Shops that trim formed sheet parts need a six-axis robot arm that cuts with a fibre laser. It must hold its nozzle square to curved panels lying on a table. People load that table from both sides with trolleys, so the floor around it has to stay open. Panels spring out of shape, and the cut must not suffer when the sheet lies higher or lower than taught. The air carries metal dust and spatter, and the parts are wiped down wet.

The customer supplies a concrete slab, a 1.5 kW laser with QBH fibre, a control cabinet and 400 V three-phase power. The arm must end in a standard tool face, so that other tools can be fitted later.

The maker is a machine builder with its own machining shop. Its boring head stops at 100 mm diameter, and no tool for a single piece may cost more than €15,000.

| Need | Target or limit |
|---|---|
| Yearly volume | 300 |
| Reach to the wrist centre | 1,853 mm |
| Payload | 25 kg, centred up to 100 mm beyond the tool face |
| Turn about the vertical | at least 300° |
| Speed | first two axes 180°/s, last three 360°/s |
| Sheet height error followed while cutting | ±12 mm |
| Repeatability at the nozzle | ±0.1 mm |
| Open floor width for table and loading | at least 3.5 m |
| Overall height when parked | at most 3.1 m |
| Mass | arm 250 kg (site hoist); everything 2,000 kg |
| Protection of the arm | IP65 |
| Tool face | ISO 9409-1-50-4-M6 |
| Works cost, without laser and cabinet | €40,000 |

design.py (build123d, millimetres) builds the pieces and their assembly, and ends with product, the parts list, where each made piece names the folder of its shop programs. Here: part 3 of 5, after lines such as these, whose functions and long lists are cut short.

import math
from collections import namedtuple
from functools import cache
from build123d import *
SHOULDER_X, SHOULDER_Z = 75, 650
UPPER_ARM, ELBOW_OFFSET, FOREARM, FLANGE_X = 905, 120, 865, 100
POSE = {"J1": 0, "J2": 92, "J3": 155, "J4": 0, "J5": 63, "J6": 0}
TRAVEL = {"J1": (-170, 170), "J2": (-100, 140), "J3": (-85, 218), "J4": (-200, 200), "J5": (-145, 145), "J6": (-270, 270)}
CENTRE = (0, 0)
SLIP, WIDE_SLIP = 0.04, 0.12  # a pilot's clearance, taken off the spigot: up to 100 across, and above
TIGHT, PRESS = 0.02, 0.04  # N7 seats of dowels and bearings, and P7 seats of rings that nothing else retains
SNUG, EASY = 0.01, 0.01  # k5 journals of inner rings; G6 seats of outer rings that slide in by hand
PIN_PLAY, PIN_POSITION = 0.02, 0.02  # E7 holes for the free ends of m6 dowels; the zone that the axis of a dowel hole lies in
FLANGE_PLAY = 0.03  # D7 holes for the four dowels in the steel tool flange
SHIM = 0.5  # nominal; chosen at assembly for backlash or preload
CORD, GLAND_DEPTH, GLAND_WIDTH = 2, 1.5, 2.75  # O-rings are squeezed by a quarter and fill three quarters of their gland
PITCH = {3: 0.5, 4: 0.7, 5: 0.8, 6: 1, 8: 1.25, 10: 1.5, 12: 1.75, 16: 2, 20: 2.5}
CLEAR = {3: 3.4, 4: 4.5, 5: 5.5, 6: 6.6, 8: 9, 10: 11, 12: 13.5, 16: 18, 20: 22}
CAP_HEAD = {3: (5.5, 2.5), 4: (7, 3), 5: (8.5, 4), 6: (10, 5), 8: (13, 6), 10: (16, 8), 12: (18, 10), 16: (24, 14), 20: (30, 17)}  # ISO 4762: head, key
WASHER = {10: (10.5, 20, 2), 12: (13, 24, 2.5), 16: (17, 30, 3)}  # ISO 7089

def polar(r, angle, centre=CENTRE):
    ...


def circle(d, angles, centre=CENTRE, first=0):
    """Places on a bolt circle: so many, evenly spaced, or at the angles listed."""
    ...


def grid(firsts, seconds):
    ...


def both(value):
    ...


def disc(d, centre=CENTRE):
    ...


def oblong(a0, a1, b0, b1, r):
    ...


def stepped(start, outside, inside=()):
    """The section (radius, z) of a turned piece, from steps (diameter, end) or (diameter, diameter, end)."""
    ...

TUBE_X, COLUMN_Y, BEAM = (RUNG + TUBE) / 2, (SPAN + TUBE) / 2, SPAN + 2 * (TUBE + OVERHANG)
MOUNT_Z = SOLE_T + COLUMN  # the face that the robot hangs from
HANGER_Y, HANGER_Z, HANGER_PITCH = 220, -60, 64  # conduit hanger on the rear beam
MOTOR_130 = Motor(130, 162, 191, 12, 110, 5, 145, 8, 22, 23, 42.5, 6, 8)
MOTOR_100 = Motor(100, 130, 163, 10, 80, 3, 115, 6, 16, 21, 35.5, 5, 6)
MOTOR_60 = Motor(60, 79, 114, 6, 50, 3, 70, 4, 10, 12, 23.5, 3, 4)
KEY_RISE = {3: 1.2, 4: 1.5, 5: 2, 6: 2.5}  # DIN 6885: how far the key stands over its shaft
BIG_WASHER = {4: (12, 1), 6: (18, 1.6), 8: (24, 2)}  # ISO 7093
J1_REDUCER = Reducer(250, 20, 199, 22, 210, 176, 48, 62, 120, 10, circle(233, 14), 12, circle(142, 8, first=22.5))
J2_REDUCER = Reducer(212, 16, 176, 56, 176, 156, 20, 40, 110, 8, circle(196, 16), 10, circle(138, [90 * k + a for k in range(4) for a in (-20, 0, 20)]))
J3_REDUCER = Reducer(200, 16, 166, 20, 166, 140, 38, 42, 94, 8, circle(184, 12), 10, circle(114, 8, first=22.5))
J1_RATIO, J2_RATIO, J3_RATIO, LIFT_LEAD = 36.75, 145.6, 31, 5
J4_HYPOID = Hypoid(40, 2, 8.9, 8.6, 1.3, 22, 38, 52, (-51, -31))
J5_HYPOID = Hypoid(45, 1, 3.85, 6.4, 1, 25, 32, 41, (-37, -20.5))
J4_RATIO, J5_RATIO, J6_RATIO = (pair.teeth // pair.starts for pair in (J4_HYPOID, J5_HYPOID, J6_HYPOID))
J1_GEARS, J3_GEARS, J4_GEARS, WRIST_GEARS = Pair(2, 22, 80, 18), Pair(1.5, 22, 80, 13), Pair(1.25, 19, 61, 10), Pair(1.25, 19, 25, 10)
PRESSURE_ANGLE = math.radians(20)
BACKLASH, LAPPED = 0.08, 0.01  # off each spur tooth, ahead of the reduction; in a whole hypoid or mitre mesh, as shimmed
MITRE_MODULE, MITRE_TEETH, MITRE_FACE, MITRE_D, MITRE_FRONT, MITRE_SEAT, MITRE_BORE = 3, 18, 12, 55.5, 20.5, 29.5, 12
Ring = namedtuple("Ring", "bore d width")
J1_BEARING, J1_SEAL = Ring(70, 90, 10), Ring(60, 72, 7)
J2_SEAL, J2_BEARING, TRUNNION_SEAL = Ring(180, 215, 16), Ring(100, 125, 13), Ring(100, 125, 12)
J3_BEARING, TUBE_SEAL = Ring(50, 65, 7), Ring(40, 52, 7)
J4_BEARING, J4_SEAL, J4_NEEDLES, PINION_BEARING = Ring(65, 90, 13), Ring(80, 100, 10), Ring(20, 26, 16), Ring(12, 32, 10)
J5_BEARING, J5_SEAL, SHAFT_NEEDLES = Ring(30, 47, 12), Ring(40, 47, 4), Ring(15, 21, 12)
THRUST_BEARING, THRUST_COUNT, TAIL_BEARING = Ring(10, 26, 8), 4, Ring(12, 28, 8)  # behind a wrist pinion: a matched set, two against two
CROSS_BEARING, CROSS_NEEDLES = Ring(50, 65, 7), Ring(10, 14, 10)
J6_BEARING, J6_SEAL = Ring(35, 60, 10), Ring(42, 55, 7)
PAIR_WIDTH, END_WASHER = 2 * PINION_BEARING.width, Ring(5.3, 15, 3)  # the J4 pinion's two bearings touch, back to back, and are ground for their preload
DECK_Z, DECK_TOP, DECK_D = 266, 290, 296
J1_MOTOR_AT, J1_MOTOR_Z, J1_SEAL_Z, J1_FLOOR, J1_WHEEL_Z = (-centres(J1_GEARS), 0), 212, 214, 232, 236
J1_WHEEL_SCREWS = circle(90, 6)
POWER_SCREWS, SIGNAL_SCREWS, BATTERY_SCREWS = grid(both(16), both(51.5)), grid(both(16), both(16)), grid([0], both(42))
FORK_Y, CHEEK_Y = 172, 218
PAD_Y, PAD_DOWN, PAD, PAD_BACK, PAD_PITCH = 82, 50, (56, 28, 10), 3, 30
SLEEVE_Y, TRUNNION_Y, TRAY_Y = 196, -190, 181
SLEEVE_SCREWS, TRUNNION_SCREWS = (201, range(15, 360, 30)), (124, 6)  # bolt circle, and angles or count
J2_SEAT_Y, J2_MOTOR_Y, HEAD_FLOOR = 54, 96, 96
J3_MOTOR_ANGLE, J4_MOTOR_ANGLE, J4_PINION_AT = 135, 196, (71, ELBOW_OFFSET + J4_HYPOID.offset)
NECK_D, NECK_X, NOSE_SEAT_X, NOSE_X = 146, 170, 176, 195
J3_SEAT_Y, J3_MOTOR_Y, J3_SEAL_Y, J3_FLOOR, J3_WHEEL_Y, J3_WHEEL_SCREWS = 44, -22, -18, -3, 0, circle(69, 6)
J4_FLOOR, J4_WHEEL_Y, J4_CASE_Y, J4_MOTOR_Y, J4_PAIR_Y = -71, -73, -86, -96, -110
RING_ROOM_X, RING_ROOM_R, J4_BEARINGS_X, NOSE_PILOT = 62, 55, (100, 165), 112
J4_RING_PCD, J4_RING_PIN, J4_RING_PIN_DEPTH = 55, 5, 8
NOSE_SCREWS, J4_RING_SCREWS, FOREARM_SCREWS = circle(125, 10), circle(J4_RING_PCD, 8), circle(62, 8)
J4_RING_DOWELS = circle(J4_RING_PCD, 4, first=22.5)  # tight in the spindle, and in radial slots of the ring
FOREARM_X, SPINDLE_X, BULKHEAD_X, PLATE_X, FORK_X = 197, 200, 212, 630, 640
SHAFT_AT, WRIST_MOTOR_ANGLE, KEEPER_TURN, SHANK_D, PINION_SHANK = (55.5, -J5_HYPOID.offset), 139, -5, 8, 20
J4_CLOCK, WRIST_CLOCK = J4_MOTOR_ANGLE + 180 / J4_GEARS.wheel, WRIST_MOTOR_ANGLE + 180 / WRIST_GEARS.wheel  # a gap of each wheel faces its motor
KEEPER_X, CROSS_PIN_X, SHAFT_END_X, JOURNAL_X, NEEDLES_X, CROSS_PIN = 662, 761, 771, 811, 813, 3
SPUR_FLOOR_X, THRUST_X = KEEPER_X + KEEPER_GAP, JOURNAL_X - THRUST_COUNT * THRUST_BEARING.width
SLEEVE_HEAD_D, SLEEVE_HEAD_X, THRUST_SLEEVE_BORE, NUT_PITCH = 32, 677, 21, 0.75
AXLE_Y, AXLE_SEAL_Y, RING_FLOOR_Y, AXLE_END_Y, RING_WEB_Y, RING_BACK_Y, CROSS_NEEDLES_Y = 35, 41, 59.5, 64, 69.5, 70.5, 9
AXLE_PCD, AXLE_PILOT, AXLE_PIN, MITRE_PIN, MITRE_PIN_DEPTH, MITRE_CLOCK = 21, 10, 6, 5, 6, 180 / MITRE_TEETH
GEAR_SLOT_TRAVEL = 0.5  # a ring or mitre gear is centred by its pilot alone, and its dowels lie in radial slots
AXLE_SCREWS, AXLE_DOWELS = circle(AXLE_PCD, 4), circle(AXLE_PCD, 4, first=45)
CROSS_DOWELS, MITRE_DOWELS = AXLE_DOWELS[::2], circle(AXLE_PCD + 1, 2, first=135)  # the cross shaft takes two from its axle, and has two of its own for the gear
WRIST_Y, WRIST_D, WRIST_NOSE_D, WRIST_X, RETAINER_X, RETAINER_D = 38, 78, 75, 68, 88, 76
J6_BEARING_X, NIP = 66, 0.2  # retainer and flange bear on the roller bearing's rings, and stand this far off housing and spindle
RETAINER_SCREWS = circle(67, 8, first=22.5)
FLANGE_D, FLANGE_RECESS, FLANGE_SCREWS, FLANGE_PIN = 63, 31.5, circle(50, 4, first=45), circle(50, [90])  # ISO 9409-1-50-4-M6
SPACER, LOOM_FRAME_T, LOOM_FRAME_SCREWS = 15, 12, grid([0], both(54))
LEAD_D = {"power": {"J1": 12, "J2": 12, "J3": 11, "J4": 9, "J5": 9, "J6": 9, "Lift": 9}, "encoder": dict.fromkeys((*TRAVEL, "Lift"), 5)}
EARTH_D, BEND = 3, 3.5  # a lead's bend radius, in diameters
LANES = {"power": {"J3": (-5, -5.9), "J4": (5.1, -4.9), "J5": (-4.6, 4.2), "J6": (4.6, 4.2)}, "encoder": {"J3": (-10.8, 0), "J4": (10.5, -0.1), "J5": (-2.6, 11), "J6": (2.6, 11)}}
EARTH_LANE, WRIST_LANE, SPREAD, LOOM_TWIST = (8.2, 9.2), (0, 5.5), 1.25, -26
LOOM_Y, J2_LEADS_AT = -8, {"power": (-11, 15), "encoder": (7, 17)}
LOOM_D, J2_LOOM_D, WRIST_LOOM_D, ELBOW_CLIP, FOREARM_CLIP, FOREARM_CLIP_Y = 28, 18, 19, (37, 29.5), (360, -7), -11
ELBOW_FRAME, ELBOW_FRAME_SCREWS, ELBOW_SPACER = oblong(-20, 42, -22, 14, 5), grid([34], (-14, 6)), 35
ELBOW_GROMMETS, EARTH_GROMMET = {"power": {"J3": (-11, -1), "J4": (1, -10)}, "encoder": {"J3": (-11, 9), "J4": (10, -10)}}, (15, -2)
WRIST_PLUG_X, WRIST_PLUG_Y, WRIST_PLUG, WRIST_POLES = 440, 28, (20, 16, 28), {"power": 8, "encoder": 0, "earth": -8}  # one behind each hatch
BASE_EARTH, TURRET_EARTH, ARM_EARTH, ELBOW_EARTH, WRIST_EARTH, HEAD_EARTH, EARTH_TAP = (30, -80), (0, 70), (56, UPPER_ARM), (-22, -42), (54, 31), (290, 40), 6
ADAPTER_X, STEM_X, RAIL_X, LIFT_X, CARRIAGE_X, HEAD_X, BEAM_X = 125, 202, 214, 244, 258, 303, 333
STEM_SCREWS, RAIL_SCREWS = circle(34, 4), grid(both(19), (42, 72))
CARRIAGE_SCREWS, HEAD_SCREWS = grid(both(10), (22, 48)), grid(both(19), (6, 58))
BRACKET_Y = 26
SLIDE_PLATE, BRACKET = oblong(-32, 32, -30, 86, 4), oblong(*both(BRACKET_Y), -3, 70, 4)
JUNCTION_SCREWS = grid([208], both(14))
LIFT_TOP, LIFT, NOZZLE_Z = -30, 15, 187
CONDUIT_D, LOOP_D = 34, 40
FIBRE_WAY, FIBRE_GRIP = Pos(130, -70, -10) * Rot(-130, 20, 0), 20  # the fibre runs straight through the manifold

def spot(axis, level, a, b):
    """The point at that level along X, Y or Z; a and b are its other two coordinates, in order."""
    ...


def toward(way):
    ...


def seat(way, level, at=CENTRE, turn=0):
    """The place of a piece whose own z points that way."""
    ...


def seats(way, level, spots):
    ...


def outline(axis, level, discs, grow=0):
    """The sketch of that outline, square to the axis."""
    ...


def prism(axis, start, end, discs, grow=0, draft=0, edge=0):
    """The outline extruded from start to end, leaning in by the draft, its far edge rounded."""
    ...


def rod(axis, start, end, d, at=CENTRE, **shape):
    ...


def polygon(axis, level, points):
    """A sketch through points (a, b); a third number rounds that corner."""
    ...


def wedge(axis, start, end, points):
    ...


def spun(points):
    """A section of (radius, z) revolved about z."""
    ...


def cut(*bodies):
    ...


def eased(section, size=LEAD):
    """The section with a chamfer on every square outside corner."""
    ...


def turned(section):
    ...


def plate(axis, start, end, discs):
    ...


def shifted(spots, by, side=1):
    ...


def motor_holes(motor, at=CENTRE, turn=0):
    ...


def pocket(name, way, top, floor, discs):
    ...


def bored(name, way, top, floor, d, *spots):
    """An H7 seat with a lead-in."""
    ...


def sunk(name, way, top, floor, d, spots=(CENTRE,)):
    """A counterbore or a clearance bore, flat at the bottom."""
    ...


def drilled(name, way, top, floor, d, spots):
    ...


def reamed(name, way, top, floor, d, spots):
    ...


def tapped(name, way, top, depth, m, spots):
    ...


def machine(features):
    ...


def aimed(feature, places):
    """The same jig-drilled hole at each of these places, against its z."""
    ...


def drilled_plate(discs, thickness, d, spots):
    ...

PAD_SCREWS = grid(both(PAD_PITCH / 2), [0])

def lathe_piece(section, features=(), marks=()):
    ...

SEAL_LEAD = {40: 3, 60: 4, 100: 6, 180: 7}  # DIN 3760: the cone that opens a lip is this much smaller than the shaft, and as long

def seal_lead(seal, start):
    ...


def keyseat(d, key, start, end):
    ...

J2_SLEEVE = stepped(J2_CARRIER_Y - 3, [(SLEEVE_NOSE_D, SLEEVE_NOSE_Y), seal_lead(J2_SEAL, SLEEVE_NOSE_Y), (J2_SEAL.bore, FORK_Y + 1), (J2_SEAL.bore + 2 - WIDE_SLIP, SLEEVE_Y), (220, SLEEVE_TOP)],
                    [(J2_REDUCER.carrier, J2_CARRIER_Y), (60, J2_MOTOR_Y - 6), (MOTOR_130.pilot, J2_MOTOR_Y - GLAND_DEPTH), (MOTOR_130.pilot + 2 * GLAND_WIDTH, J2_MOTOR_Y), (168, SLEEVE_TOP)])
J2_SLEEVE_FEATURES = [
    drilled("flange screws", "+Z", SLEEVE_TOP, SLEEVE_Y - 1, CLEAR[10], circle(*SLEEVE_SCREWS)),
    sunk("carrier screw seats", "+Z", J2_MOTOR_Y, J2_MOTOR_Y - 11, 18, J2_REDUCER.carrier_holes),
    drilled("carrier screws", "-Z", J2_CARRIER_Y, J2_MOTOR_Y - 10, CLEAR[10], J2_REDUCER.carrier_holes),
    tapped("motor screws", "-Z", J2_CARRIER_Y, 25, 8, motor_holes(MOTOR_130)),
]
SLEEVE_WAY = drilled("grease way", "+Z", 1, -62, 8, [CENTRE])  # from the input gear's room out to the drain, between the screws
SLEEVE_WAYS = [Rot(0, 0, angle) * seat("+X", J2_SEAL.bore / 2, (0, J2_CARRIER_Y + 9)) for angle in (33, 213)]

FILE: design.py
def make_j2_motor_sleeve():
    with BuildPart() as sleeve:
        add(lathe_piece(J2_SLEEVE, J2_SLEEVE_FEATURES))
        aimed(SLEEVE_WAY, SLEEVE_WAYS)
    return sleeve.part


TRUNNION_END, TRUNNION_LEAD, TRUNNION_D = -137, SEAL_LEAD[TRUNNION_SEAL.bore], J2_BEARING.bore + SNUG
J2_TRUNNION = stepped(TRUNNION_Y - 8, [(142, TRUNNION_Y), (J2_BEARING.bore + 2 - WIDE_SLIP, -FORK_Y - 1), (TRUNNION_D, TRUNNION_END - TRUNNION_LEAD), (TRUNNION_D, J2_BEARING.bore - TRUNNION_LEAD, TRUNNION_END)],
                      [(96, 84, TRUNNION_Y - 2), (84, TRUNNION_END)])
J2_TRUNNION_FEATURES = [drilled("screw holes", "-Z", TRUNNION_Y - 8, TRUNNION_Y + 1, CLEAR[8], circle(*TRUNNION_SCREWS))]


def make_j2_trunnion():
    return lathe_piece(J2_TRUNNION, J2_TRUNNION_FEATURES)


J4_FRONT = J4_BEARINGS_X[1] + J4_BEARING.width + SHIM
J4_NOSE = stepped(J4_BEARINGS_X[0], [(104, 130), (NOSE_PILOT - WIDE_SLIP, NECK_X), (138, 124, NOSE_X)],
                  [(J4_BEARING.d - TIGHT, J4_BEARINGS_X[0] + J4_BEARING.width), (83, J4_BEARINGS_X[1]), (J4_BEARING.d - TIGHT, NOSE_X - J4_SEAL.width), (J4_SEAL.d, NOSE_X)])
J4_NOSE_FEATURES = [sunk("screw seats", "+Z", NOSE_X, NOSE_SEAT_X, 12, NOSE_SCREWS), drilled("screw holes", "+Z", NOSE_SEAT_X, NECK_X - 1, CLEAR[5], NOSE_SCREWS)]
NOSE_MARKS = [seat("+Y", 63, (0, NOSE_X - 4))]


def make_j4_nose():
    return lathe_piece(J4_NOSE, J4_NOSE_FEATURES, NOSE_MARKS)


J4_SPINDLE = stepped(RING_ROOM_X - 9, [seal_lead(TUBE_SEAL, RING_ROOM_X - 9), (TUBE_SEAL.bore, 88), (44 - SLIP, J4_BEARINGS_X[0]), (J4_BEARING.bore + SNUG, J4_FRONT), (J4_SEAL.bore - SLIP, SPINDLE_X)],
                     [(32, 108), (32, 48, 120), (48, SPINDLE_X)])
J4_SPINDLE_FEATURES = [tapped("forearm screws", "+Z", SPINDLE_X, 15, 8, FOREARM_SCREWS), tapped("ring screws", "-Z", J4_BEARINGS_X[0], 12, 5, J4_RING_SCREWS),
                       reamed("ring dowels", "-Z", J4_BEARINGS_X[0], J4_BEARINGS_X[0] + J4_RING_PIN_DEPTH, J4_RING_PIN - TIGHT, J4_RING_DOWELS)]


def make_j4_spindle():
    return lathe_piece(J4_SPINDLE, J4_SPINDLE_FEATURES)


SHAFT_X = FORK_X + 9  # the wheel's end screw lies in a recess of the wheel
DRIVE_SHAFT_D = 15
DRIVE_SHAFT = stepped(SHAFT_X + 0.5, [(TAIL_BEARING.bore + SNUG, SPUR_FLOOR_X + TAIL_BEARING.width), (DRIVE_SHAFT_D, SHAFT_END_X)])
DRIVE_SHAFT_FEATURES = [keyseat(12, 4, SHAFT_X + 2, SHAFT_X + 12), tapped("end screw", "-Z", SHAFT_X + 0.5, 11, 5, [CENTRE]),
                        reamed("pinion socket", "+Z", SHAFT_END_X, SHAFT_END_X - PINION_SHANK - 1, SHANK_D - TIGHT, [CENTRE]),
                        reamed("cross pin", "+X", DRIVE_SHAFT_D / 2, -DRIVE_SHAFT_D / 2 - 0.5, CROSS_PIN - TIGHT, [(0, CROSS_PIN_X)])]
THRUST_SLEEVE = stepped(KEEPER_X, [(SLEEVE_HEAD_D - SLIP, SLEEVE_HEAD_X), (THRUST_BEARING.d - WIDE_SLIP, THRUST_X)],
                        [(TAIL_BEARING.d + EASY, SPUR_FLOOR_X + TAIL_BEARING.width + 1), (THRUST_SLEEVE_BORE, THRUST_X)])


def make_thrust_sleeve():
    """Of aluminium, so that it grows with the fork; the tail bearing floats in its head"""
    return lathe_piece(THRUST_SLEEVE)


def make_drive_shaft():
    return lathe_piece(DRIVE_SHAFT, DRIVE_SHAFT_FEATURES)


# An axle goes in through its seal with cone and dowels on it, and an M6 screw down its middle jacks it out again; a puller gets behind the cone
AXLE_SHOULDER = RING_FLOOR_Y + SHIM - J5_BEARING.width
WRIST_AXLE = stepped(AXLE_Y, [(AXLE_PILOT - SLIP, WRIST_Y), seal_lead(J5_SEAL, WRIST_Y), (J5_SEAL.bore, AXLE_SHOULDER - 1), (35, AXLE_SHOULDER), (J5_BEARING.bore + SNUG, AXLE_END_Y), (AXLE_PILOT - TIGHT, AXLE_END_Y + 3)])
WRIST_AXLE_FEATURES = [drilled("screw holes", "+Z", AXLE_END_Y, WRIST_Y - 0.5, CLEAR[5], AXLE_SCREWS), reamed("dowels", "+Z", AXLE_END_Y, WRIST_Y - 0.5, AXLE_PIN - TIGHT, AXLE_DOWELS),
                       drilled("jack screw way", "+Z", AXLE_END_Y + 3, AXLE_Y + 12, CLEAR[6], [CENTRE]), tapped("jacking thread", "+Z", AXLE_Y + 12, 14, 6, [CENTRE])]


def make_wrist_axle():
    return lathe_piece(WRIST_AXLE, WRIST_AXLE_FEATURES)


CROSS_BEARING_Y = -MITRE_SEAT - CROSS_BEARING.width  # the taper bearings' preload passes through this one too
CROSS_SHAFT = stepped(-WRIST_Y, [(CROSS_BEARING.bore + 5, CROSS_BEARING_Y), (CROSS_BEARING.bore + SNUG, -MITRE_SEAT), (MITRE_BORE - PIN_PLAY, -MITRE_FRONT), (MITRE_BORE - 1, CROSS_NEEDLES_Y - 1),
                                 (CROSS_NEEDLES.bore, CROSS_NEEDLES_Y + CROSS_NEEDLES.width - 0.5)])
CROSS_SHAFT_FEATURES = [bored("axle pilot", "-Z", -WRIST_Y, 0.5 - AXLE_Y, AXLE_PILOT), drilled("screw holes", "-Z", -WRIST_Y, 0.5 - MITRE_SEAT, CLEAR[5], AXLE_SCREWS),
                        reamed("axle dowels", "-Z", -WRIST_Y, 0.5 - MITRE_SEAT, AXLE_PIN + PIN_PLAY, shifted(CROSS_DOWELS, CENTRE, -1)),
                        reamed("gear dowels", "+Z", -MITRE_SEAT, -MITRE_SEAT - MITRE_PIN_DEPTH, MITRE_PIN - TIGHT, shifted(MITRE_DOWELS, CENTRE, -1))]


def make_cross_shaft():
    return lathe_piece(CROSS_SHAFT, CROSS_SHAFT_FEATURES)


J6_JOINT_X, FLANGE_SEAT_X, SPINDLE_PIN_DEPTH = J6_BEARING_X + 3, 80.5, 9
J6_SPINDLE = stepped(MITRE_FRONT + 0.5, [(MITRE_BORE - PIN_PLAY, MITRE_SEAT), (32, 52), (J6_SEAL.bore, J6_BEARING_X - J6_BEARING.width), (J6_BEARING.bore + SNUG, J6_JOINT_X)])
J6_SPINDLE_FEATURES = [drilled("screw holes", "+Z", J6_JOINT_X, MITRE_SEAT - 0.5, CLEAR[5], AXLE_SCREWS), reamed("flange dowels", "+Z", J6_JOINT_X, J6_JOINT_X - SPINDLE_PIN_DEPTH, AXLE_PIN - TIGHT, AXLE_DOWELS),
                       reamed("gear dowels", "-Z", MITRE_SEAT, MITRE_SEAT + MITRE_PIN_DEPTH, MITRE_PIN - TIGHT, MITRE_DOWELS)]


def make_j6_spindle():
    return lathe_piece(J6_SPINDLE, J6_SPINDLE_FEATURES)


J6_RETAINER = stepped(J6_BEARING_X, [(J6_BEARING.d - TIGHT - SLIP, WRIST_X + NIP), (RETAINER_D, RETAINER_X)], [(52, RETAINER_X - J6_SEAL.width), (J6_SEAL.d, RETAINER_X)])
J6_RETAINER_FEATURES = [sunk("screw seats", "+Z", RETAINER_X, RETAINER_X - 4, 6, RETAINER_SCREWS), drilled("screw holes", "+Z", RETAINER_X - 4, WRIST_X - 0.5, CLEAR[3], RETAINER_SCREWS)]
RETAINER_MARKS = [seat("+X", RETAINER_D / 2, (0, RETAINER_X - 3))]


def make_j6_retainer():
    return lathe_piece(J6_RETAINER, J6_RETAINER_FEATURES, RETAINER_MARKS)


TOOL_FLANGE = stepped(J6_BEARING_X, [(J6_SEAL.bore, RETAINER_X + 1), (FLANGE_D, FLANGE_X)], [(J6_BEARING.bore + SLIP, J6_JOINT_X + NIP), (11.5, FLANGE_SEAT_X), (FLANGE_RECESS, FLANGE_X)])
TOOL_FLANGE_FEATURES = [tapped("tool screws", "+Z", FLANGE_X, 13, 6, FLANGE_SCREWS), reamed("tool pin", "+Z", FLANGE_X, FLANGE_X - 6, 6, FLANGE_PIN),
                        drilled("spindle screws", "+Z", FLANGE_SEAT_X, J6_JOINT_X - 1, CLEAR[5], circle(AXLE_PCD, 4, first=MITRE_CLOCK)),
                        reamed("spindle dowels", "+Z", FLANGE_SEAT_X, J6_JOINT_X - 1, AXLE_PIN + FLANGE_PLAY, circle(AXLE_PCD, 4, first=45 + MITRE_CLOCK))]
FLANGE_MARKS = [seat("+X", FLANGE_D / 2, (0, RETAINER_X + 4))]


def make_tool_flange():
    return lathe_piece(TOOL_FLANGE, TOOL_FLANGE_FEATURES, FLANGE_MARKS)


TOOL_ADAPTER = stepped(FLANGE_X - 5, [(FLANGE_RECESS - SLIP, FLANGE_X), (FLANGE_D + 2, ADAPTER_X)], [(18, ADAPTER_X)])

TOOL_ADAPTER_FEATURES = [sunk("screw seats", "+Z", ADAPTER_X, FLANGE_X + 11, 12, FLANGE_SCREWS), drilled("screw holes", "+Z", FLANGE_X + 11, FLANGE_X - 1, CLEAR[6], FLANGE_SCREWS),
                         tapped("stem screws", "+Z", ADAPTER_X, 20, 6, STEM_SCREWS), reamed("tool pin", "-Z", FLANGE_X, FLANGE_X + 7, 6 - TIGHT, FLANGE_PIN)]


def make_tool_adapter():
    return lathe_piece(TOOL_ADAPTER, TOOL_ADAPTER_FEATURES)


TOOL_STEM = stepped(ADAPTER_X - 4, [(18 - SLIP, ADAPTER_X), (52, 148), (60, 160), (52, STEM_X), (18 - SLIP, STEM_X + 4)])
TOOL_STEM_FEATURES = [drilled("screw holes", "+Z", STEM_X, 162, CLEAR[6], STEM_SCREWS), drilled("screw holes", "-Z", ADAPTER_X, 164, CLEAR[6], STEM_SCREWS)]


def make_tool_stem():
    return lathe_piece(TOOL_STEM, TOOL_STEM_FEATURES)


SLIDE_PLATE_FEATURES = [bored("stem pilot", "+X", RAIL_X, STEM_X - 0.5, 18), sunk("screw seats", "+X", RAIL_X, RAIL_X - 7, 12, STEM_SCREWS),
                        drilled("stem screws", "+X", RAIL_X - 7, STEM_X - 0.5, CLEAR[6], STEM_SCREWS), drilled("rail screws", "+X", RAIL_X, STEM_X - 0.5, CLEAR[5], RAIL_SCREWS),
                        tapped("junction screws", "-Y", -32, 12, 5, JUNCTION_SCREWS)]


def make_slide_plate():
    with BuildPart() as part:
        plate("X", STEM_X, RAIL_X, SLIDE_PLATE)
        machine(SLIDE_PLATE_FEATURES)
    return part.part


HEAD_BRACKET_FEATURES = [pocket("screw pocket", "+X", HEAD_X, CARRIAGE_X + 10, oblong(-17, 17, 15, 55, 7)),
                         drilled("carriage screws", "-X", CARRIAGE_X, CARRIAGE_X + 11, CLEAR[5], CARRIAGE_SCREWS), tapped("head screws", "+X", HEAD_X, 12, 5, HEAD_SCREWS),
                         tapped("earth screw", "-Y", -BRACKET_Y, EARTH_TAP, 4, [HEAD_EARTH])]


def make_head_bracket():
    with BuildPart() as part:
        plate("X", CARRIAGE_X, HEAD_X, BRACKET)
        machine(HEAD_BRACKET_FEATURES)
    return part.part


# ================================================================ spur gears
def flank(module, teeth, backlash):
    """Radius and half angle of a 20 degree involute tooth, from its root to its tip."""
    pitch = module * teeth / 2
    base, root, tip = pitch * math.cos(PRESSURE_ANGLE), pitch - 1.25 * module, pitch + module
    involute = lambda r: math.tan(math.acos(min(base / r, 1))) - math.acos(min(base / r, 1))
    low = max(base, root + 0.3 * module)
    return [(r, math.degrees((math.pi * module / 2 - backlash) / 2 / pitch + involute(pitch) - involute(r) + 0.12 * module / r * (r == root))) for r in (root, low, (low + tip) / 2, tip)]


def hobbed(module, teeth, start, end):
    """Cuts the tooth gaps; a tooth stands on +x."""
    edges, step = [], 360 / teeth
    for k in range(teeth):
        up, down, following = ([spot("Z", start, *polar(r, turn * step + side * half)) for r, half in flank(module, teeth, BACKLASH)] for turn, side in ((k, -1), (k, 1), (k + 1, -1)))
        edges += [Edge.make_line(*up[:2]), Edge.make_three_point_arc(*up[1:]), Edge.make_line(up[3], down[3]),
                  Edge.make_three_point_arc(*down[:0:-1]), Edge.make_line(down[1], down[0]), Edge.make_line(down[0], following[0])]
    rim = outline("Z", start, disc(module * (teeth + 4))).outer_wire()
    extrude(Face(rim, [Wire(edges)]), amount=end - start, dir=(0, 0, 1), mode=Mode.SUBTRACT)


def keyway_top(bore, key):
    return bore / 2 + KEY_RISE[key] + 0.3


def keyway(bore, key, start, end):
    return wedge("Z", start, end, [(0, -key / 2), *grid([keyway_top(bore, key)], both(key / 2)), (0, key / 2)])


# The teeth run from z = 0 to the width.
Gear = namedtuple("Gear", "module teeth width bore key section screws")
WHEEL_SINK = 11.2  # ISO 10642 M5


def pinion(pair, motor):
    width = pair.width + 2
    return Gear(pair.module, pair.pinion, width, motor.shaft, motor.key, stepped(0, [(pair.module * (pair.pinion + 2), width)], [(motor.shaft, width)]), [])


def centre_wheel(pair, bearing, screws):
    return Gear(pair.module, pair.wheel, pair.width, bearing.bore + 2, 0, stepped(0, [(pair.module * (pair.wheel + 2), pair.width)], [(bearing.bore + 2, pair.width)]), screws)


def hubbed_wheel(pair, bore, key, hub_d, hub, recess=()):
    return Gear(pair.module, pair.wheel, pair.width, bore, key, stepped(0, [(pair.module * (pair.wheel + 2), pair.width), (hub_d, hub)], [*recess, (bore, hub)]), [])


J1_PINION, J3_PINION, SMALL_PINION = pinion(J1_GEARS, MOTOR_130), pinion(J3_GEARS, MOTOR_100), pinion(J4_GEARS, MOTOR_60)
J1_WHEEL, J3_WHEEL = centre_wheel(J1_GEARS, J1_BEARING, J1_WHEEL_SCREWS), centre_wheel(J3_GEARS, J3_BEARING, J3_WHEEL_SCREWS)
J4_WHEEL, WRIST_WHEEL = hubbed_wheel(J4_GEARS, 16, 5, 25, J4_WHEEL_Y - J4_PAIR_Y - PAIR_WIDTH - SHIM), hubbed_wheel(WRIST_GEARS, TAIL_BEARING.bore, 4, 20, SPUR_FLOOR_X - SHAFT_X + 6, [(17, 6)])


def spur_gear(gear):
    with BuildPart() as part:
        turned(gear.section)
        if gear.key:
            cut(keyway(gear.bore, gear.key, 0, 30))
        else:
            with Locations(*seats("-Z", 0, gear.screws)):
                CounterSinkHole(CLEAR[5] / 2, WHEEL_SINK / 2, counter_sink_angle=90)
        hobbed(gear.module, gear.teeth, 0, gear.width)
    return part.part


def make_j1_pinion():
    return spur_gear(J1_PINION)


def make_j1_centre_wheel():
    return spur_gear(J1_WHEEL)


def make_j3_pinion():
    return spur_gear(J3_PINION)


def make_j3_centre_wheel():
    return spur_gear(J3_WHEEL)


@cache
def make_motor_pinion():
    return spur_gear(SMALL_PINION)


def make_j4_spur_wheel():
    return spur_gear(J4_WHEEL)


def make_wrist_spur_wheel():
    return spur_gear(WRIST_WHEEL)


# ================================================================ bought parts: each is its shape and its line in the parts list
def bought(shape, name, grams=None, finish=None, features=(), **more):
    threads = [{"male": False, "d": f.size, "pitch": PITCH[f.size], "from": list(spot(f.way, f.top, *at)), "to": list(spot(f.way, f.floor, *at))} for f in features if f.kind == "tap" for at in f.spots]
    entry = {"bought": name, "grams": grams, "finish": finish, "threads": threads, **more}
    return shape, {key: value for key, value in entry.items() if value}


def stud_thread(m, length):
    return {"male": True, "d": m, "pitch": PITCH[m], "from": [0, 0, 0], "to": [0, 0, -length]}


def built(*bodies, less=(), features=()):
    with BuildPart() as part:
        add(list(bodies))
        if less:
            cut(*less)
        machine(features)
    return part.part


def steel_grams(shape):
    return round(shape.volume * 0.00785, 1)


def hexagon(flats, start, end):
    return wedge("Z", start, end, circle(flats / math.cos(math.radians(30)), 6))


def screw(name, m, length, head, key, top, finish="zinc steel"):
    tip = min(0.12 * m, 0.6)
    return bought(spun([(0, -length), (m / 2 - tip, -length), (m / 2, tip - length), *head, (0, top)]) - hexagon(key, top - 0.45 * m, top), f"{name} M{m}x{length}", finish=finish)


@cache
def cap_screw(m, length):
    r, key = CAP_HEAD[m][0] / 2, CAP_HEAD[m][1]
    return screw("ISO4762", m, length, [(m / 2, 0), (r, 0), (r, 0.9 * m), (r - 0.1 * m, m)], key, m, "blackened steel" if m > 6 else "zinc steel")


@cache
def button_screw(m, length):
    r, key = {3: (2.85, 2), 4: (3.8, 2.5), 5: (4.75, 3), 8: (7, 5)}[m]
    return screw("ISO7380", m, length, [(m / 2, 0), (r, 0), (r, 0.1 * m), (0.85 * r, 0.3 * m), (0.62 * key, 0.55 * m)], key, 0.55 * m)


@cache
def flat_screw(m, length):
    return screw("ISO10642", m, length, [(m / 2, -0.62 * m), (1.12 * m, 0)], (m + 1) / 2, 0)


@cache
def set_screw(m, length):
    return bought(spun(eased(stepped(-length, [(m, 0)]))) - hexagon(m / 2, -3, 0), f"ISO4026 M{m}x{length}", finish="zinc steel")


def anchor_stud():
    return bought(spun(eased(stepped(-55, [(16, 0)]))), "ROD M16x55")  # a bonded anchor: only its length above the floor is drawn


@cache
def nut():
    return bought(hexagon(24, 0, 14.8) - rod("Z", 0, 14.8, 16), "ISO4032 M16")


@cache
def lock_nut():
    return bought(hexagon(16, 0, 5) - rod("Z", 0, 5, THRUST_BEARING.bore), f"ISO4035 M{THRUST_BEARING.bore}x{NUT_PITCH}")


@cache
def washer(m=16):
    bore, d, t = WASHER[m]
    return bought(spun(stepped(0, [(d, t)], [(bore, t)])), f"ISO7089 M{m}")


@cache
def big_washer(m):
    d, t = BIG_WASHER[m]
    shape = spun(stepped(0, [(d, t)], [(m + 0.4, t)]))
    return bought(shape, f"large washer ISO 7093 for M{m}", steel_grams(shape), "zinc steel")


@cache
def dowel(d, length):
    return bought(spun(eased(stepped(0, [(d, length)]), d / 10)), f"ISO2338 {d}x{length}")


def dowel_slots(start, end, d, spots):
    """Wire cut in one holding with the gear's bore."""
    return [prism("Z", start, end, [(*polar(run, math.degrees(math.atan2(y, x)), (x, y)), (d + PIN_PLAY) / 2) for run in both(GEAR_SLOT_TRAVEL)]) for x, y in spots]


@cache
def hard_dowel(length, d=AXLE_PIN):
    shape = spun(eased(stepped(0, [(d, length)])))
    return bought(shape, f"hardened dowel pin ISO 8734 {d} m6 x {length}", steel_grams(shape), "steel")


def eyebolt():
    eye = Pos(0, 0, 22.5) * Rot(90, 0, 0) * Solid.make_torus(17.5, 5) - rod("Z", -10, 2, 50)
    shape = built(spun(eased(stepped(-17, [(10, 0), (25, 3), (25, 18, 8)]))), eye)
    return bought(shape, "lifting eyebolt DIN 580 M10", steel_grams(shape), "zinc steel", threads=[stud_thread(10, 17)])


@cache
def parallel_key(d, key, length):
    """As it lies in its shaft, from z = 0."""
    top = d / 2 + KEY_RISE[key]
    shape = prism("X", top - key, top, [(0, key / 2, key / 2), (0, length - key / 2, key / 2)])
    return bought(shape, f"parallel key DIN 6885 A {key} x {key} x {length}", steel_grams(shape), "steel")


@cache
def bearing(ring, kind):
    def track(play):
        low, high = (ring.bore / 2 + share * (ring.d - ring.bore) / 2 + play for share in (0.5, 0.75))
        return [(low, 0), (low, 0.2 * ring.width), (high, 0.4 * ring.width), (high, 0.6 * ring.width), (low, 0.8 * ring.width), (low, ring.width)]

    shapes = spun([(ring.bore / 2, ring.width), (ring.bore / 2, 0), *track(0)]), spun([(ring.d / 2, 0), (ring.d / 2, ring.width), *track(0.04)[::-1]])
    return [bought(shape, f"{kind}, {ring.bore} x {ring.d} x {ring.width}", round(0.8 * steel_grams(shape)), "steel") for shape in shapes]


def inner(ring, kind):
    return bearing(ring, kind)[0]


def outer(ring, kind):
    return bearing(ring, kind)[1]


@cache
def needles(ring):
    """The drawn cup takes its size from its seat."""
    shape = spun(eased(stepped(0, [(ring.d, ring.width)], [(ring.bore + 0.03, ring.width)]), 0.7))
    return bought(shape, f"drawn cup needle bearing HK{ring.bore:02}{ring.width:02}", round(0.7 * steel_grams(shape)), "steel")


@cache
def lip_seal(ring):
    """The rubber jacket is sold 0.2 oversize."""
    a, b, w = ring.bore / 2, ring.d / 2 + 0.1, ring.width
    shape = spun([(a + 1, 0), (b, 0), (b, w), (b - 1.5, w), (b - 1.5, 1.5), (min(a + 2.4, b - 1.7), 1.5), (a + 1.6, 0.9 * w), (a - 0.15, 0.9 * w), (a - 0.15, 0.7 * w)])
    return bought(shape, f"rotary lip seal, form A, {ring.bore} x {ring.d} x {w}", round(shape.volume / 400), "black rubber", material="rubber FKM")


@cache
def o_ring(bore):
    return bought(Solid.make_torus((bore + CORD) / 2, CORD / 2), f"ORING {bore}x{CORD}")


@cache
def plain_ring(name, bore, d, length):
    shape = spun(stepped(0, [(d, length)], [(bore + SLIP, length)]))
    return bought(shape, f"{name} {bore} x {d} x {length}", steel_grams(shape), "steel")


PLUG, PLUG_SIDE = (14, 18, 16), 11  # a motor's plugs: proud, wide, long


def plug_centre(motor, which):
    return Vector(motor.frame / 2 + PLUG[0] / 2, *((-PLUG_SIDE, -0.7 * motor.length) if which == "power" else (PLUG_SIDE, -0.9 * motor.length)))


@cache
def servo(motor):
    """Flange at z = 0, shaft toward +z, keyed plugs toward +x"""
    rating, grams = {130: ("3 kW 11 A", 10500), 100: ("1.5 kW 5.5 A", 5500), 60: ("0.6 kW 2.2 A", 1700)}[motor.frame]
    name = f"AC servo motor {motor.frame} frame 400 V {rating}, top speed 5000 rpm, with 24 V spring brake, thermal protector, absolute encoder, shaft seal and stepped keyed shaft end"
    half, brake, encoder, core = motor.frame / 2, round(-0.6 * motor.length), round(-0.8 * motor.length), round(0.45 * motor.frame)
    flute = CAP_HEAD[motor.screw][0] / 2 + 1
    side = (motor.pcd / 2 - flute) * math.sqrt(2) - half
    octagon = [p for k in (0, 90, 180, 270) for p in (polar(side, k - 90, polar(half, k)), polar(side, k + 90, polar(half, k)))]
    plugs = [Pos(plug_centre(motor, which)) * prism("X", -PLUG[0] - half / 4, PLUG[0] / 2, oblong(*both(PLUG[1] / 2), *both(PLUG[2] / 2), 3)) for which in ("power", "encoder")]
    flange = wedge("Z", -motor.flange, 0, circle(motor.frame * math.sqrt(2), 4, first=45)) & rod("Z", -motor.flange, 0, motor.corner)
    journal = motor.shaft + 4
    stator = built(flange, wedge("Z", brake, -motor.flange, octagon), rod("Z", 0, motor.pilot_h, motor.pilot - SLIP),
                   less=[rod("Z", brake, -motor.flange, core + 1), rod("Z", -motor.flange, motor.pilot_h, journal + 0.08), *[rod("Z", -motor.flange, 0, CLEAR[motor.screw], at) for at in motor_holes(motor)]])
    end_hole = [tapped("end screw", "+Z", motor.tip, 2 * motor.end_screw + 2, motor.end_screw, [CENTRE])]
    rotor = built(spun(stepped(encoder - 8, [(journal, brake + 0.1), (core, -motor.flange - 0.1), (journal, motor.shoulder), (motor.shaft, motor.tip)])),
                  Pos(0, 0, motor.shoulder + 1) * parallel_key(motor.shaft, motor.key, motor.tip - motor.shoulder - 2)[0], features=end_hole)
    return {"stator": bought(stator, name, 0.6 * grams, "black paint"), "rotor": bought(rotor, name, 0.22 * grams, "steel", end_hole),
            "brake": bought(built(wedge("Z", encoder, brake, octagon), plugs[0], less=[rod("Z", encoder, brake, journal + 0.08)]), name, 0.15 * grams, "dark grey paint"),
            "encoder": bought(built(rod("Z", encoder, -motor.length, 0.86 * motor.frame, edge=5), plugs[1], less=[rod("Z", encoder, encoder - 9, journal + 2)]), name, 0.03 * grams, "black plastic")}


def output_seal(size):
    return Ring(size.carrier, size.carrier + 20, 8)


@cache
def reducer(size):
    """A two-stage cycloidal unit: case with the pin ring, carrier with cranks and discs, its angular pair and its input gear."""
    title, grams = {J1_REDUCER: (f"hollow cycloidal reducer size 100, ratio {J1_RATIO}", 19500), J2_REDUCER: (f"cycloidal reducer size 125, ratio {J2_RATIO}", 13900),
                    J3_REDUCER: (f"hollow cycloidal reducer size 50, ratio {J3_RATIO}", 9500)}[size]
    bore, front = size.pilot - 14, size.height - 24
    core = bore - 26
    inside = [(bore, 12 - size.back), (core + 4, front), (bore, front + 10), (output_seal(size).d, size.height - 6)]
    if size is J2_REDUCER:
        tip = J2_MOTOR_Y - J2_SEAT_Y - MOTOR_130.tip
        outside, inside = [(size.pilot - SLIP, 0), (size.d, size.flange)], [(24, 1.5 - size.back), *inside[:-1], (size.carrier + 0.2, size.flange)]
        hollow, windows = [], [rod("Z", -size.back, 2 - size.back, 40, at) for at in circle(size.recess - 12, 6)]
        top = J2_MOTOR_Y - J2_SEAT_Y - MOTOR_130.shoulder
        drive = bought(built(spun(stepped(tip - 56, [(22, tip - 8), (38, top)], [(CLEAR[8], tip - 1), (MOTOR_130.shaft, top)])), less=[keyway(MOTOR_130.shaft, MOTOR_130.key, tip, top)]), title, 300, "steel")
    else:
        ring, pair, screws, floor, wheel = (J1_BEARING, J1_GEARS, J1_WHEEL_SCREWS, J1_FLOOR - DECK_TOP, J1_WHEEL_Z - DECK_TOP) if size is J1_REDUCER else (J3_BEARING, J3_GEARS, J3_WHEEL_SCREWS, J3_FLOOR - J3_SEAT_Y, J3_WHEEL_Y - J3_SEAT_Y)
        outside = [(size.pilot - SLIP, 0), (size.d, size.flange), (size.body, size.height - 6)]
        hollow, windows = [(ring.bore + 12.08, 22 - size.back)], []
        holes = [tapped("wheel screws", "-Z", wheel + pair.width, 8, 5, screws)]
        steps = [(ring.bore + SNUG, floor), (ring.bore + 2 - SLIP, wheel + pair.width), (ring.bore + 32, wheel + pair.width + 8), (ring.bore + 12, 21.9 - size.back)]
        drive = bought(built(spun(stepped(floor - ring.width, steps, [(size.bore, steps[-1][1])])), features=holes), title, 0.05 * grams, "steel", holes)
    taps = [tapped("carrier screws", "+Z", size.height, 20, size.carrier_screw, size.carrier_holes)]
    case = built(spun(stepped(-size.back, outside, inside)), less=[rod("Z", 0, size.flange, CLEAR[size.case_screw], at) for at in size.case_holes] + windows)
    carrier = built(spun(stepped(2 - size.back, [(core, front - 0.1), (size.carrier - SLIP, size.height)], [*hollow, (size.bore, size.height - 3), (size.recess, size.height)])),
                    less=[rod("Z", -size.back, size.height, 10, at) for at in circle(size.recess - 12, 4)], features=taps)
    races = [spun(stepped(z, [(bore, z + 10)], [(d + 0.08, z + 10)])) for z, d in ((2 - size.back, core), (front, size.carrier))]
    return {"case": bought(case, title, 0.35 * grams, "blackened steel"), "carrier": bought(carrier, title, 0.56 * grams, "steel", taps), "input": drive,
            "rear bearing": bought(races[0], title, steel_grams(races[0]), "steel"), "front bearing": bought(races[1], title, steel_grams(races[1]), "steel")}


def half_thread(pair, r):
    """Half the width of a hypoid pinion's tooth at that radius, along its axis."""
    return pair.lead / pair.starts / 4 - (r - pair.pitch_r) * math.tan(PRESSURE_ANGLE)


def pinion_head(pair):
    """Right-hand teeth about z; run on to the ring's axis at z = 0, one would stand on +x."""
    pitch, (start, end) = pair.lead / pair.starts, pair.head
    radii = [pair.pitch_r + pair.addendum * share for share in (-1.25, 1.2)]
    section = [(r, half_thread(pair, r)) for r in radii] + [(r, pitch - half_thread(pair, r)) for r in radii[::-1]]
    gap = Solid.sweep(polygon("Y", 0, section), Wire([Edge.make_helix(pair.lead, pair.lead, pair.pitch_r)]), is_frenet=True)
    turns = range(math.floor((start - pair.lead) / pitch), math.ceil(end / pitch))
    return built(rod("Z", start, end, 2 * (pair.pitch_r + pair.addendum)), less=[Pos(0, 0, k * pitch) * gap for k in turns])


def ring_root(pair, level):
    return level + pair.pitch_r + 1.25 * pair.addendum


def ring_teeth(pair, level):
    """The curved teeth that the pinion generates as the two roll; it lies below them at that level, along x."""
    rolling, tip = pair.lead * pair.teeth / pair.starts / math.tau, pair.pitch_r + pair.addendum

    def flank_angle(r, height, side):
        angles = []
        for across in (math.sqrt(max(tip ** 2 - height ** 2, 0)) * k / 40 for k in range(-40, 41)):
            x = -math.sqrt(r ** 2 - (pair.offset + across) ** 2)
            thread = -pair.lead * math.atan2(across, height) / math.tau - side * (half_thread(pair, math.hypot(across, height)) + LAPPED / 2)
            angles.append(side * (math.atan2(pair.offset + across, x) + (x - thread) / rolling))
        return side * math.degrees(max(angles)) + (side < 0) * 360 / pair.teeth

    radii, sections = [pair.toe + (pair.heel - 0.2 - pair.toe) * k / 5 for k in range(6)], []
    for height in (pair.pitch_r + pair.addendum * share for share in (-1, 0, 0.7, 1.35)):
        a, b = ([spot("Z", level + height, *polar(r, flank_angle(r, height, side))) for r in radii[::side]] for side in (1, -1))
        sections.append(Wire([Edge.make_spline(a, parameters=radii), Edge.make_line(a[-1], b[0]), Edge.make_spline(b, parameters=radii), Edge.make_line(b[-1], a[0])]))
    tooth = Solid.make_loft(sections, True)
    return [Rot(0, 0, 360 * k / pair.teeth) * tooth for k in range(pair.teeth)]


def hypoid_name(pair):
    return f"hypoid gear set, hardened and lapped, ring {2 * pair.heel}, {pair.teeth} teeth to {pair.starts}"


@cache
def j4_hypoid():
    """Ring and pinion, lapped and sold as a pair"""
    pair, back = J4_HYPOID, J4_BEARINGS_X[0] - SHIM
    root = ring_root(pair, J4_PINION_AT[0])
    blank = spun([(22, 88), (35, 88), (pair.toe - 0.5, root), (pair.heel, root), (pair.heel, 94), (37, 96), (37, back), (22, back)])
    ring = built(blank, *ring_teeth(pair, J4_PINION_AT[0]), less=[rod("Z", 88, back, CLEAR[5], at) for at in J4_RING_SCREWS] + dowel_slots(88, back, J4_RING_PIN, J4_RING_DOWELS))
    hole = [tapped("end screw", "-Z", J4_PAIR_Y + 0.5, 11, 5, [CENTRE])]
    shank = stepped(J4_PAIR_Y + 0.5, [(PINION_BEARING.bore + SNUG, J4_PAIR_Y + PAIR_WIDTH + 2 * SHIM), (J4_WHEEL.bore, J4_WHEEL_Y), (J4_NEEDLES.bore, pair.head[0])])
    shaft = built(spun(shank), Rot(0, 0, J4_CLOCK + J4_RATIO * POSE["J4"]) * pinion_head(pair), Pos(0, 0, J4_WHEEL_Y - 15) * parallel_key(J4_WHEEL.bore, J4_WHEEL.key, 14)[0], features=hole)
    return {"ring": bought(ring, hypoid_name(pair), steel_grams(ring), "steel"), "pinion": bought(shaft, hypoid_name(pair), steel_grams(shaft), "steel", hole)}


@cache
def wrist_hypoid(pair):
    """Ring and pinion, lapped and sold as a pair"""
    root, web, bore = ring_root(pair, SHAFT_AT[0]), AXLE_END_Y + SHIM, AXLE_PILOT / 2
    blank = spun([(bore, web), (pair.toe - 0.5, web), (pair.toe - 0.5, root), (pair.heel, root), (pair.heel, RING_BACK_Y), (17, RING_BACK_Y), (15.5, RING_WEB_Y), (bore, RING_WEB_Y)])
    dowels = AXLE_DOWELS if pair is J5_HYPOID else CROSS_DOWELS
    ring = built(blank, *ring_teeth(pair, SHAFT_AT[0]), less=[rod("Z", web, RING_WEB_Y, CLEAR[5], at) for at in AXLE_SCREWS] + dowel_slots(web, RING_WEB_Y, AXLE_PIN, dowels))
    shank = stepped(SHAFT_END_X - PINION_SHANK, [(SHANK_D, SHAFT_END_X), (THRUST_BEARING.bore, THRUST_X + 1.5), (THRUST_BEARING.bore + SNUG, JOURNAL_X), (SHAFT_NEEDLES.bore, FOREARM + pair.head[0])])
    thread = {"male": True, "d": THRUST_BEARING.bore, "pitch": NUT_PITCH, "from": [0, 0, SHAFT_END_X], "to": [0, 0, THRUST_X + 1.5]}
    clock = POSE["J5"] * (J5_RATIO if pair is J5_HYPOID else -J6_RATIO) - WRIST_CLOCK
    shaft = built(spun(shank), Pos(0, 0, FOREARM) * Rot(0, 0, clock) * pinion_head(pair), less=[rod("X", *both(SHANK_D), CROSS_PIN, (0, CROSS_PIN_X))])
    return {"ring": bought(ring, hypoid_name(pair), steel_grams(ring), "steel"), "pinion": bought(shaft, hypoid_name(pair), steel_grams(shaft), "steel", threads=[thread])}


@cache
def mitre_gear():
    """Spherical involute teeth; the cones' apex is the origin, and a tooth stands on +x"""
    m, cone, pitch, back = MITRE_MODULE, MITRE_MODULE * MITRE_TEETH / math.sqrt(2), math.pi / 4, MITRE_SEAT - SHIM
    base, root, tip = math.asin(math.sin(pitch) * math.cos(PRESSURE_ANGLE)), pitch - math.atan(1.25 * m / cone), pitch + math.atan(1.1 * m / cone)
    involute = lambda a: math.acos(min(math.cos(a) / math.cos(base), 1)) / math.sin(base) - math.acos(min(math.tan(base) / math.tan(a), 1))
    half_gap = lambda a: math.degrees((math.pi * m + LAPPED) / (2 * m * MITRE_TEETH) + involute(a) - involute(pitch))

    def gap_section(z):
        angles = [root, *[base + (tip - base) * (k / 6) ** 2 for k in range(7)]]
        a, b = ([spot("Z", z, *polar(z * math.tan(angle), side * half_gap(angle))) for angle in angles] for side in both(1))
        return Wire([Edge.make_line(*a[:2]), Edge.make_spline(a[1:]), Edge.make_line(a[-1], b[-1]), Edge.make_spline(b[:0:-1]), Edge.make_line(b[1], b[0]), Edge.make_line(b[0], a[0])])

    heel, toe, rim = ((cone + m) / math.sqrt(2), (cone - m) / math.sqrt(2)), 1 - MITRE_FACE / cone, MITRE_D / 2
    section = [(MITRE_BORE / 2, MITRE_FRONT), (toe * sum(heel) - MITRE_FRONT, MITRE_FRONT), (toe * heel[0], toe * heel[1]), (rim, rim * heel[1] / heel[0]), (rim, sum(heel) - rim),
               (sum(heel) - back, back), (MITRE_BORE / 2, back)]
    gap = Solid.make_loft([gap_section(MITRE_FRONT - 5), gap_section(MITRE_SEAT)], True)
    holes = [tapped("screws", "+Z", back, back - MITRE_FRONT, 5, AXLE_SCREWS)]
    shape = built(spun(section), less=[Rot(0, 0, 360 * (k + 0.5) / MITRE_TEETH) * gap for k in range(MITRE_TEETH)] + dowel_slots(MITRE_FRONT, back, MITRE_PIN, MITRE_DOWELS), features=holes)
    return bought(shape, f"hardened and lapped mitre gear, module {m}, {MITRE_TEETH} teeth, bore {MITRE_BORE}, face mounted", steel_grams(shape), "steel", holes)


@cache
def buffer(d, height, m, stud):
    shape = spun([(0, -stud), (m / 2, -stud), (m / 2, 0), (d / 2, 0), (d / 2, height, 2), (0, height)])
    return bought(shape, f"stop post {d} x {height}, urethane on a steel core, with M{m} stud", round(0.8 * steel_grams(shape)), "black plastic", threads=[stud_thread(m, stud)])


def stop_pad():
    holes = [sunk("heads", "+Z", PAD[2], PAD_BACK, 10.5, PAD_SCREWS), drilled("screws", "+Z", PAD_BACK, -1, CLEAR[5], PAD_SCREWS)]
    shape = built(prism("Z", 0, PAD[2], oblong(*both(PAD[0] / 2), *both(PAD[1] / 2), 5), edge=2), features=holes)
    return bought(shape, "urethane stop pad {} x {} x {} on a steel back".format(*PAD), 45, "black plastic")


def grommet(lane):
    return SPREAD * lane[0], LOOM_Y + SPREAD * lane[1]


def loom_frame():
    holes = [(EARTH_D, grommet(EARTH_LANE)), *[(LEAD_D[which]["J2"], at) for which, at in J2_LEADS_AT.items()],
             *[(LEAD_D[which][joint], grommet(lane)) for which in LANES for joint, lane in LANES[which].items()]]
    ways = [rod("Z", 0, LOOM_FRAME_T, d, at) for d, at in holes]
    return bought(built(drilled_plate(oblong(*both(27), *both(61), 5), LOOM_FRAME_T, CLEAR[5], LOOM_FRAME_SCREWS), less=ways), "split cable entry frame 122 x 54 with a strain-relief grommet for each lead", 70, "black plastic")


def elbow_frame():
    holes = [(EARTH_D, EARTH_GROMMET), *[(LEAD_D[which][joint], at) for which in ELBOW_GROMMETS for joint, at in ELBOW_GROMMETS[which].items()]]
    ways = [rod("Z", 0, LOOM_FRAME_T, d, at) for d, at in holes]
    return bought(built(drilled_plate(ELBOW_FRAME, LOOM_FRAME_T, CLEAR[5], ELBOW_FRAME_SCREWS), less=ways), "split cable entry frame 62 x 36 with a strain-relief grommet for each lead", 25, "black plastic")


@cache
def cable_clip(d=LOOM_D):
    """The screw is at the origin; the loom runs along y."""
    reach, high = d / 2 + 8, d / 2 + 2
    return bought(built(rod("Y", -6, 6, 2 * high - 0.5, (reach, high)), prism("Z", 0, 2, oblong(-6, reach, -5.5, 5.5, 4)),
                        less=[rod("Y", -6, 6, d, (reach, high)), rod("Z", 0, 2, CLEAR[5])]), f"cushioned P-clip {d} for M5", d / 2, "zinc steel")


def flanged(name, grams, finish, half_a, half_b, screws, *bodies):
    return bought(built(prism("Z", -4, 0, oblong(*both(half_a), *both(half_b), 4)), *bodies, less=[rod("Z", -4, 0, CLEAR[4], at) for at in screws]), name, grams, finish)


POWER_CONNECTOR, SIGNAL_CONNECTOR = "modular heavy-duty connector size 16B, 690 V, 9 poles 40 A, 24 poles 10 A and earth", "circular connector M27, 26 poles, 60 V 3 A"
POWER_HOOD = oblong(-21, 21, -46, 46, 4)


def power_socket():
    return flanged(POWER_CONNECTOR, 300, "grey paint", 21.5, 56.5, POWER_SCREWS, prism("Z", -22, -4, POWER_HOOD), prism("Z", 0, 24, oblong(-17, 17, -42.5, 42.5, 2)))


def power_plug():
    return bought(prism("Z", -22, -62, POWER_HOOD, edge=3), POWER_CONNECTOR, 350, "black paint")


def signal_socket():
    return flanged(SIGNAL_CONNECTOR, 70, "nickel", 21, 21, SIGNAL_SCREWS, rod("Z", -20, 18, 29.5))


def signal_plug():
    return bought(rod("Z", -20, -50, 32, edge=6), SIGNAL_CONNECTOR, 90, "black paint")


def wrist_connector(side):
    """One half: the socket ends a wrist motor's tails and the plug ends the loom"""
    length, thick, wide = WRIST_PLUG
    shape = prism("X", 0, side * length, oblong(*both(thick / 2), *both(wide / 2), 2))
    return bought(shape, "keyed and latched in-line connector, 600 V, 6 poles 10 A, 8 signal poles and earth", 12, "black plastic")


@cache
def earth_lug():
    return bought(built(prism("Z", 0, 0.8, [(0, 0, 4), (0, -9, 2.6)]), rod("Z", 0.8, 8, 4.6, (0, -9)), less=[rod("Z", 0, 0.8, 4.3)]), "crimp ring lug M4, angled, 2.5 mm2", 1.3, "tin")


def battery_box():
    return flanged("sealed battery box with four 1.5 V cells, 6 V", 330, "light grey plastic", 30, 48, BATTERY_SCREWS, prism("Z", -4, -32, oblong(-29, 29, -35, 35, 5), edge=3))


@cache
def lift_slide():
    """Rail, carriage and screw, at their places on the wrist."""
    name = f"ball screw slide, 50 wide, lead {LIFT_LEAD}, stroke {2 * LIFT}, with coupling"
    axis, first, last = (LIFT_X, 0), 12, 58
    holes = [tapped("rail screws", "-X", RAIL_X, 10, 5, RAIL_SCREWS), tapped("motor screws", "-Z", LIFT_TOP, 10, 4, motor_holes(MOTOR_60, axis))]
    rail = built(prism("Z", LIFT_TOP, 86, oblong(RAIL_X, CARRIAGE_X - 2, -25, 25, 1)), prism("Z", LIFT_TOP, LIFT_TOP + 10, oblong(RAIL_X, RAIL_X + 60, -30, 30, 2)),
                 less=[prism("X", RAIL_X + 12, CARRIAGE_X, oblong(-17, 17, first - LIFT, last + LIFT, 0.5)), prism("Z", first - LIFT, last + LIFT, oblong(LIFT_X - 3, LIFT_X + 3, -20, 20, 2)),
                       rod("Z", LIFT_TOP, LIFT_TOP + 4, MOTOR_60.pilot, axis), rod("Z", LIFT_TOP, -5, 21, axis), rod("Z", -5, 82, 10.08, axis)], features=holes)
    taps = [tapped("bracket screws", "+X", CARRIAGE_X, 12, 5, CARRIAGE_SCREWS)]
    carriage = built(prism("X", RAIL_X + 12.1, CARRIAGE_X, oblong(-16.95, 16.95, first, last, 1)), prism("Z", first, last, oblong(LIFT_X - 3, LIFT_X + 3, -20, 20, 2), grow=-0.05),
                     less=[rod("Z", first, last, 10.1, axis)], features=taps)
    shoulder, tip = LIFT_TOP + MOTOR_60.shoulder, LIFT_TOP + MOTOR_60.tip
    spindle = built(spun(stepped(shoulder, [(19, -5.1), (10, 81.9)], [(MOTOR_60.shaft, tip + 0.2), (0, 81.9)])), less=[keyway(MOTOR_60.shaft, MOTOR_60.key, shoulder, tip)])
    return {"rail": bought(rail, name, 800, "aluminium", holes), "carriage": bought(carriage, name, 250, "steel", taps), "screw": bought(spindle, name, 80, "steel")}


@cache
def cutting_head():
    """The beam runs along z through the origin."""
    name = "fibre laser cutting head 1.5 kW, QBH socket, focal length 100, with capacitive gap sensor"
    half = BEAM_X - HEAD_X
    body = built(prism("Z", -3, 64, oblong(*both(half), *both(28), 4)), rod("Y", -40, -28, 12, (0, 32)), less=[rod("Z", -3, 64, 28), *[rod("X", *both(half), CLEAR[5], at) for at in HEAD_SCREWS]])
    parts = {"body": (body, 600, "black paint"),
             "collimator": (spun(eased(stepped(-100, [(30, -68), (46, -62), (50, -14), (54, -3)], [(16, -62), (30, -20), (28, -3)]))), 400, "aluminium"),
             "focus ring": (spun(eased(stepped(64, [(56, 72), (66, 104), (60, 119)], [(28, 80), (30, 112), (26, 119)]))), 600, "brass"),
             "sensor cone": (spun(stepped(119, [(46, 130), (46, 28, 163)], [(26, 12, 163)])), 150, "black paint"),
             "insulator": (spun(eased(stepped(163, [(28, 174)], [(10, 174)]))), 15, "white plastic"),
             "nozzle": (spun(stepped(174, [(24, 178), (22, 4, NOZZLE_Z)], [(9, 1.5, NOZZLE_Z)])), 15, "copper"),
             "lens": (rod("Z", 0, 5, 30), 8, "clear")}
    return {key: bought(shape, name, grams, finish) for key, (shape, grams, finish) in parts.items()}


def conduit_end():
    """Fibre and water go straight through the sleeve; wires and gas branch off into the box."""
    shape = built(FIBRE_WAY * rod("Z", *both(FIBRE_GRIP), LOOP_D + 8), prism("Y", -80, -36, oblong(146, 196, -34, 26, 12), edge=3), prism("Y", -36, -32, oblong(170, RAIL_X, -22, 22, 4)),
                  less=[FIBRE_WAY * spun(stepped(-70, [(CONDUIT_D + 6, -FIBRE_GRIP), (CONDUIT_D, 0), (LOOP_D, FIBRE_GRIP), (LOOP_D + 6, 70)])), *[rod("Y", -36, -32, CLEAR[5], at) for at in JUNCTION_SCREWS]])
    return bought(shape, "straight-through conduit manifold NW 29 with side outlets and foot", 140, "black plastic")


def conduit_hanger():
    return bought(built(prism("Z", 0, 4, oblong(*both(HANGER_PITCH / 2 + 9), -16, 16, 4)), rod("Y", -15, 15, 48, (0, 25)),
                        less=[rod("Y", -15, 15, CONDUIT_D, (0, 25)), *[rod("Z", 0, 4, CLEAR[6], (x, 0)) for x in both(HANGER_PITCH / 2)]]), "conduit holder NW 29", 60, "black plastic")


# ================================================================ assembly
F0 = Pos(0, 0, MOUNT_Z) * Rot(180, 0, 0)  # the base, hanging
F1 = F0 * Rot(0, 0, POSE["J1"])
F2 = F1 * Pos(SHOULDER_X, 0, SHOULDER_Z) * Rot(0, POSE["J2"], 0)
F3 = F2 * Pos(0, 0, UPPER_ARM) * Rot(0, -POSE["J3"], 0)
F4 = F3 * Pos(0, 0, ELBOW_OFFSET) * Rot(POSE["J4"], 0, 0)
F5 = F4 * Pos(FOREARM, 0, 0) * Rot(0, POSE["J5"], 0)

F6 = F5 * Rot(POSE["J6"], 0, 0)
FLOOR, F4B = Location(), F4 * Rot(180, 0, 0)
SIDES = (F4, F4B)  # the J5 side and the J6 side of the forearm
ENDS = [Pos(0, y, 0) for y in both(COLUMN_Y)]

pieces, bodies, copies = {}, {"portal": []}, {}


def fit(name, body, item, *places):
    """Copies of one piece on one body."""
    shape, pieces[name] = item
    for _ in places:
        copies.setdefault(name, []).append(f"{name}-{len(copies.get(name, [])) + 1}")
        bodies.setdefault(body, []).append(copies[name][-1])
    return [place * shape for place in places]


@cache
def made(maker, material, finish):
    return maker(), {"folder": maker.__name__.removeprefix("make_"), "material": material, "finish": finish}


def on(frames, way, level, spots=(CENTRE,), turn=0):
    return [frame * seat(way, level, at, turn) for frame in ([frames] if isinstance(frames, Location) else frames) for at in spots]


def point(frame, *xyz):
    return (frame * Pos(*xyz)).position


def heading(frame, way):
    return point(frame, toward(way)) - frame.position


def listed(vector):
    return [round(v, 6) for v in vector]


def each(*names):
    return [copy for name in names for copy in copies.get(name, [name])]


def unit(prefix):
    """The parts of one bought unit."""
    names = [name for name in copies if name.startswith(prefix) and "O-ring" not in name]
    return [name for name in names if pieces[name].get("bought") == pieces[names[0]]["bought"]]


def put(frame, way, travel, *names):
    return {"put": each(*names), "from": listed(heading(frame, way)), "travel": travel}


def led(frame, name, *moves):
    """A piece that goes in by several straight moves (way, length), counted from its place outward."""
    return {"put": each(name), "path": [listed(heading(frame, way) * far) for way, far in moves]}


def group(name, first, *steps):
    return {"group": name, "steps": [{"put": each(*([first] if isinstance(first, str) else first))}, *steps]}


def joined(how, *pairs):
    return [[copy, host, how] for name, host in pairs for copy in each(name) for host in each(host)[:1]]


def hinge(name, parent, body, place, way="+Z"):
    joint = {"name": name, "type": "hinge", "on": parent, "moves": body, "at": listed(place.position), "axis": listed(heading(place, way))}
    return {**joint, "range": [end - POSE[name] for end in TRAVEL[name]]} if name in TRAVEL else joint


def via(body, frame, *places):
    return [(body, point(frame, *place)) for place in places]


def beside(route, lane, thickest):
    """The route of one lead of the loom, in its lane; it bends with the thickest lead."""
    ways = [(b[1] - a[1]).normalized() for a, b in zip(route, route[1:])]
    laid, offset = [], point(F0, *lane, 0) - F0.position
    for (body, corner), before, after in zip(route, [ways[0], *ways], [*ways, ways[-1]]):
        offset = offset.rotate(Axis((0, 0, 0), before), LOOM_TWIST * (body == "upper arm"))
        mitre = offset - before * (offset.dot(before + after) / before.dot(before + after))
        laid.append((body, corner + mitre, thickest))
        offset = mitre - after * mitre.dot(after)
    return laid


def cable(d, finish, route):
    """Straight runs between the corners, with a bend of over three diameters at each."""
    ways = [(b[1] - a[1]).normalized() for a, b in zip(route, route[1:])]
    through = [(*route[0], ways[0])]
    for (body, corner, *thickest), before, after in zip(route[1:], ways, ways[1:]):
        back = max(BEND * max([d, *thickest]) * math.tan(math.radians(before.get_angle(after)) / 2), 4)
        through += [(body, corner - before * back, before), (body, corner + after * back, after)]
    return hose(d, finish, [*through, (*route[-1], ways[-1])])


def hose(d, finish, through):
    return {"d": d, "finish": finish, "through": [[body, listed(at), listed(Vector(way).normalized())] for body, at, way in through]}
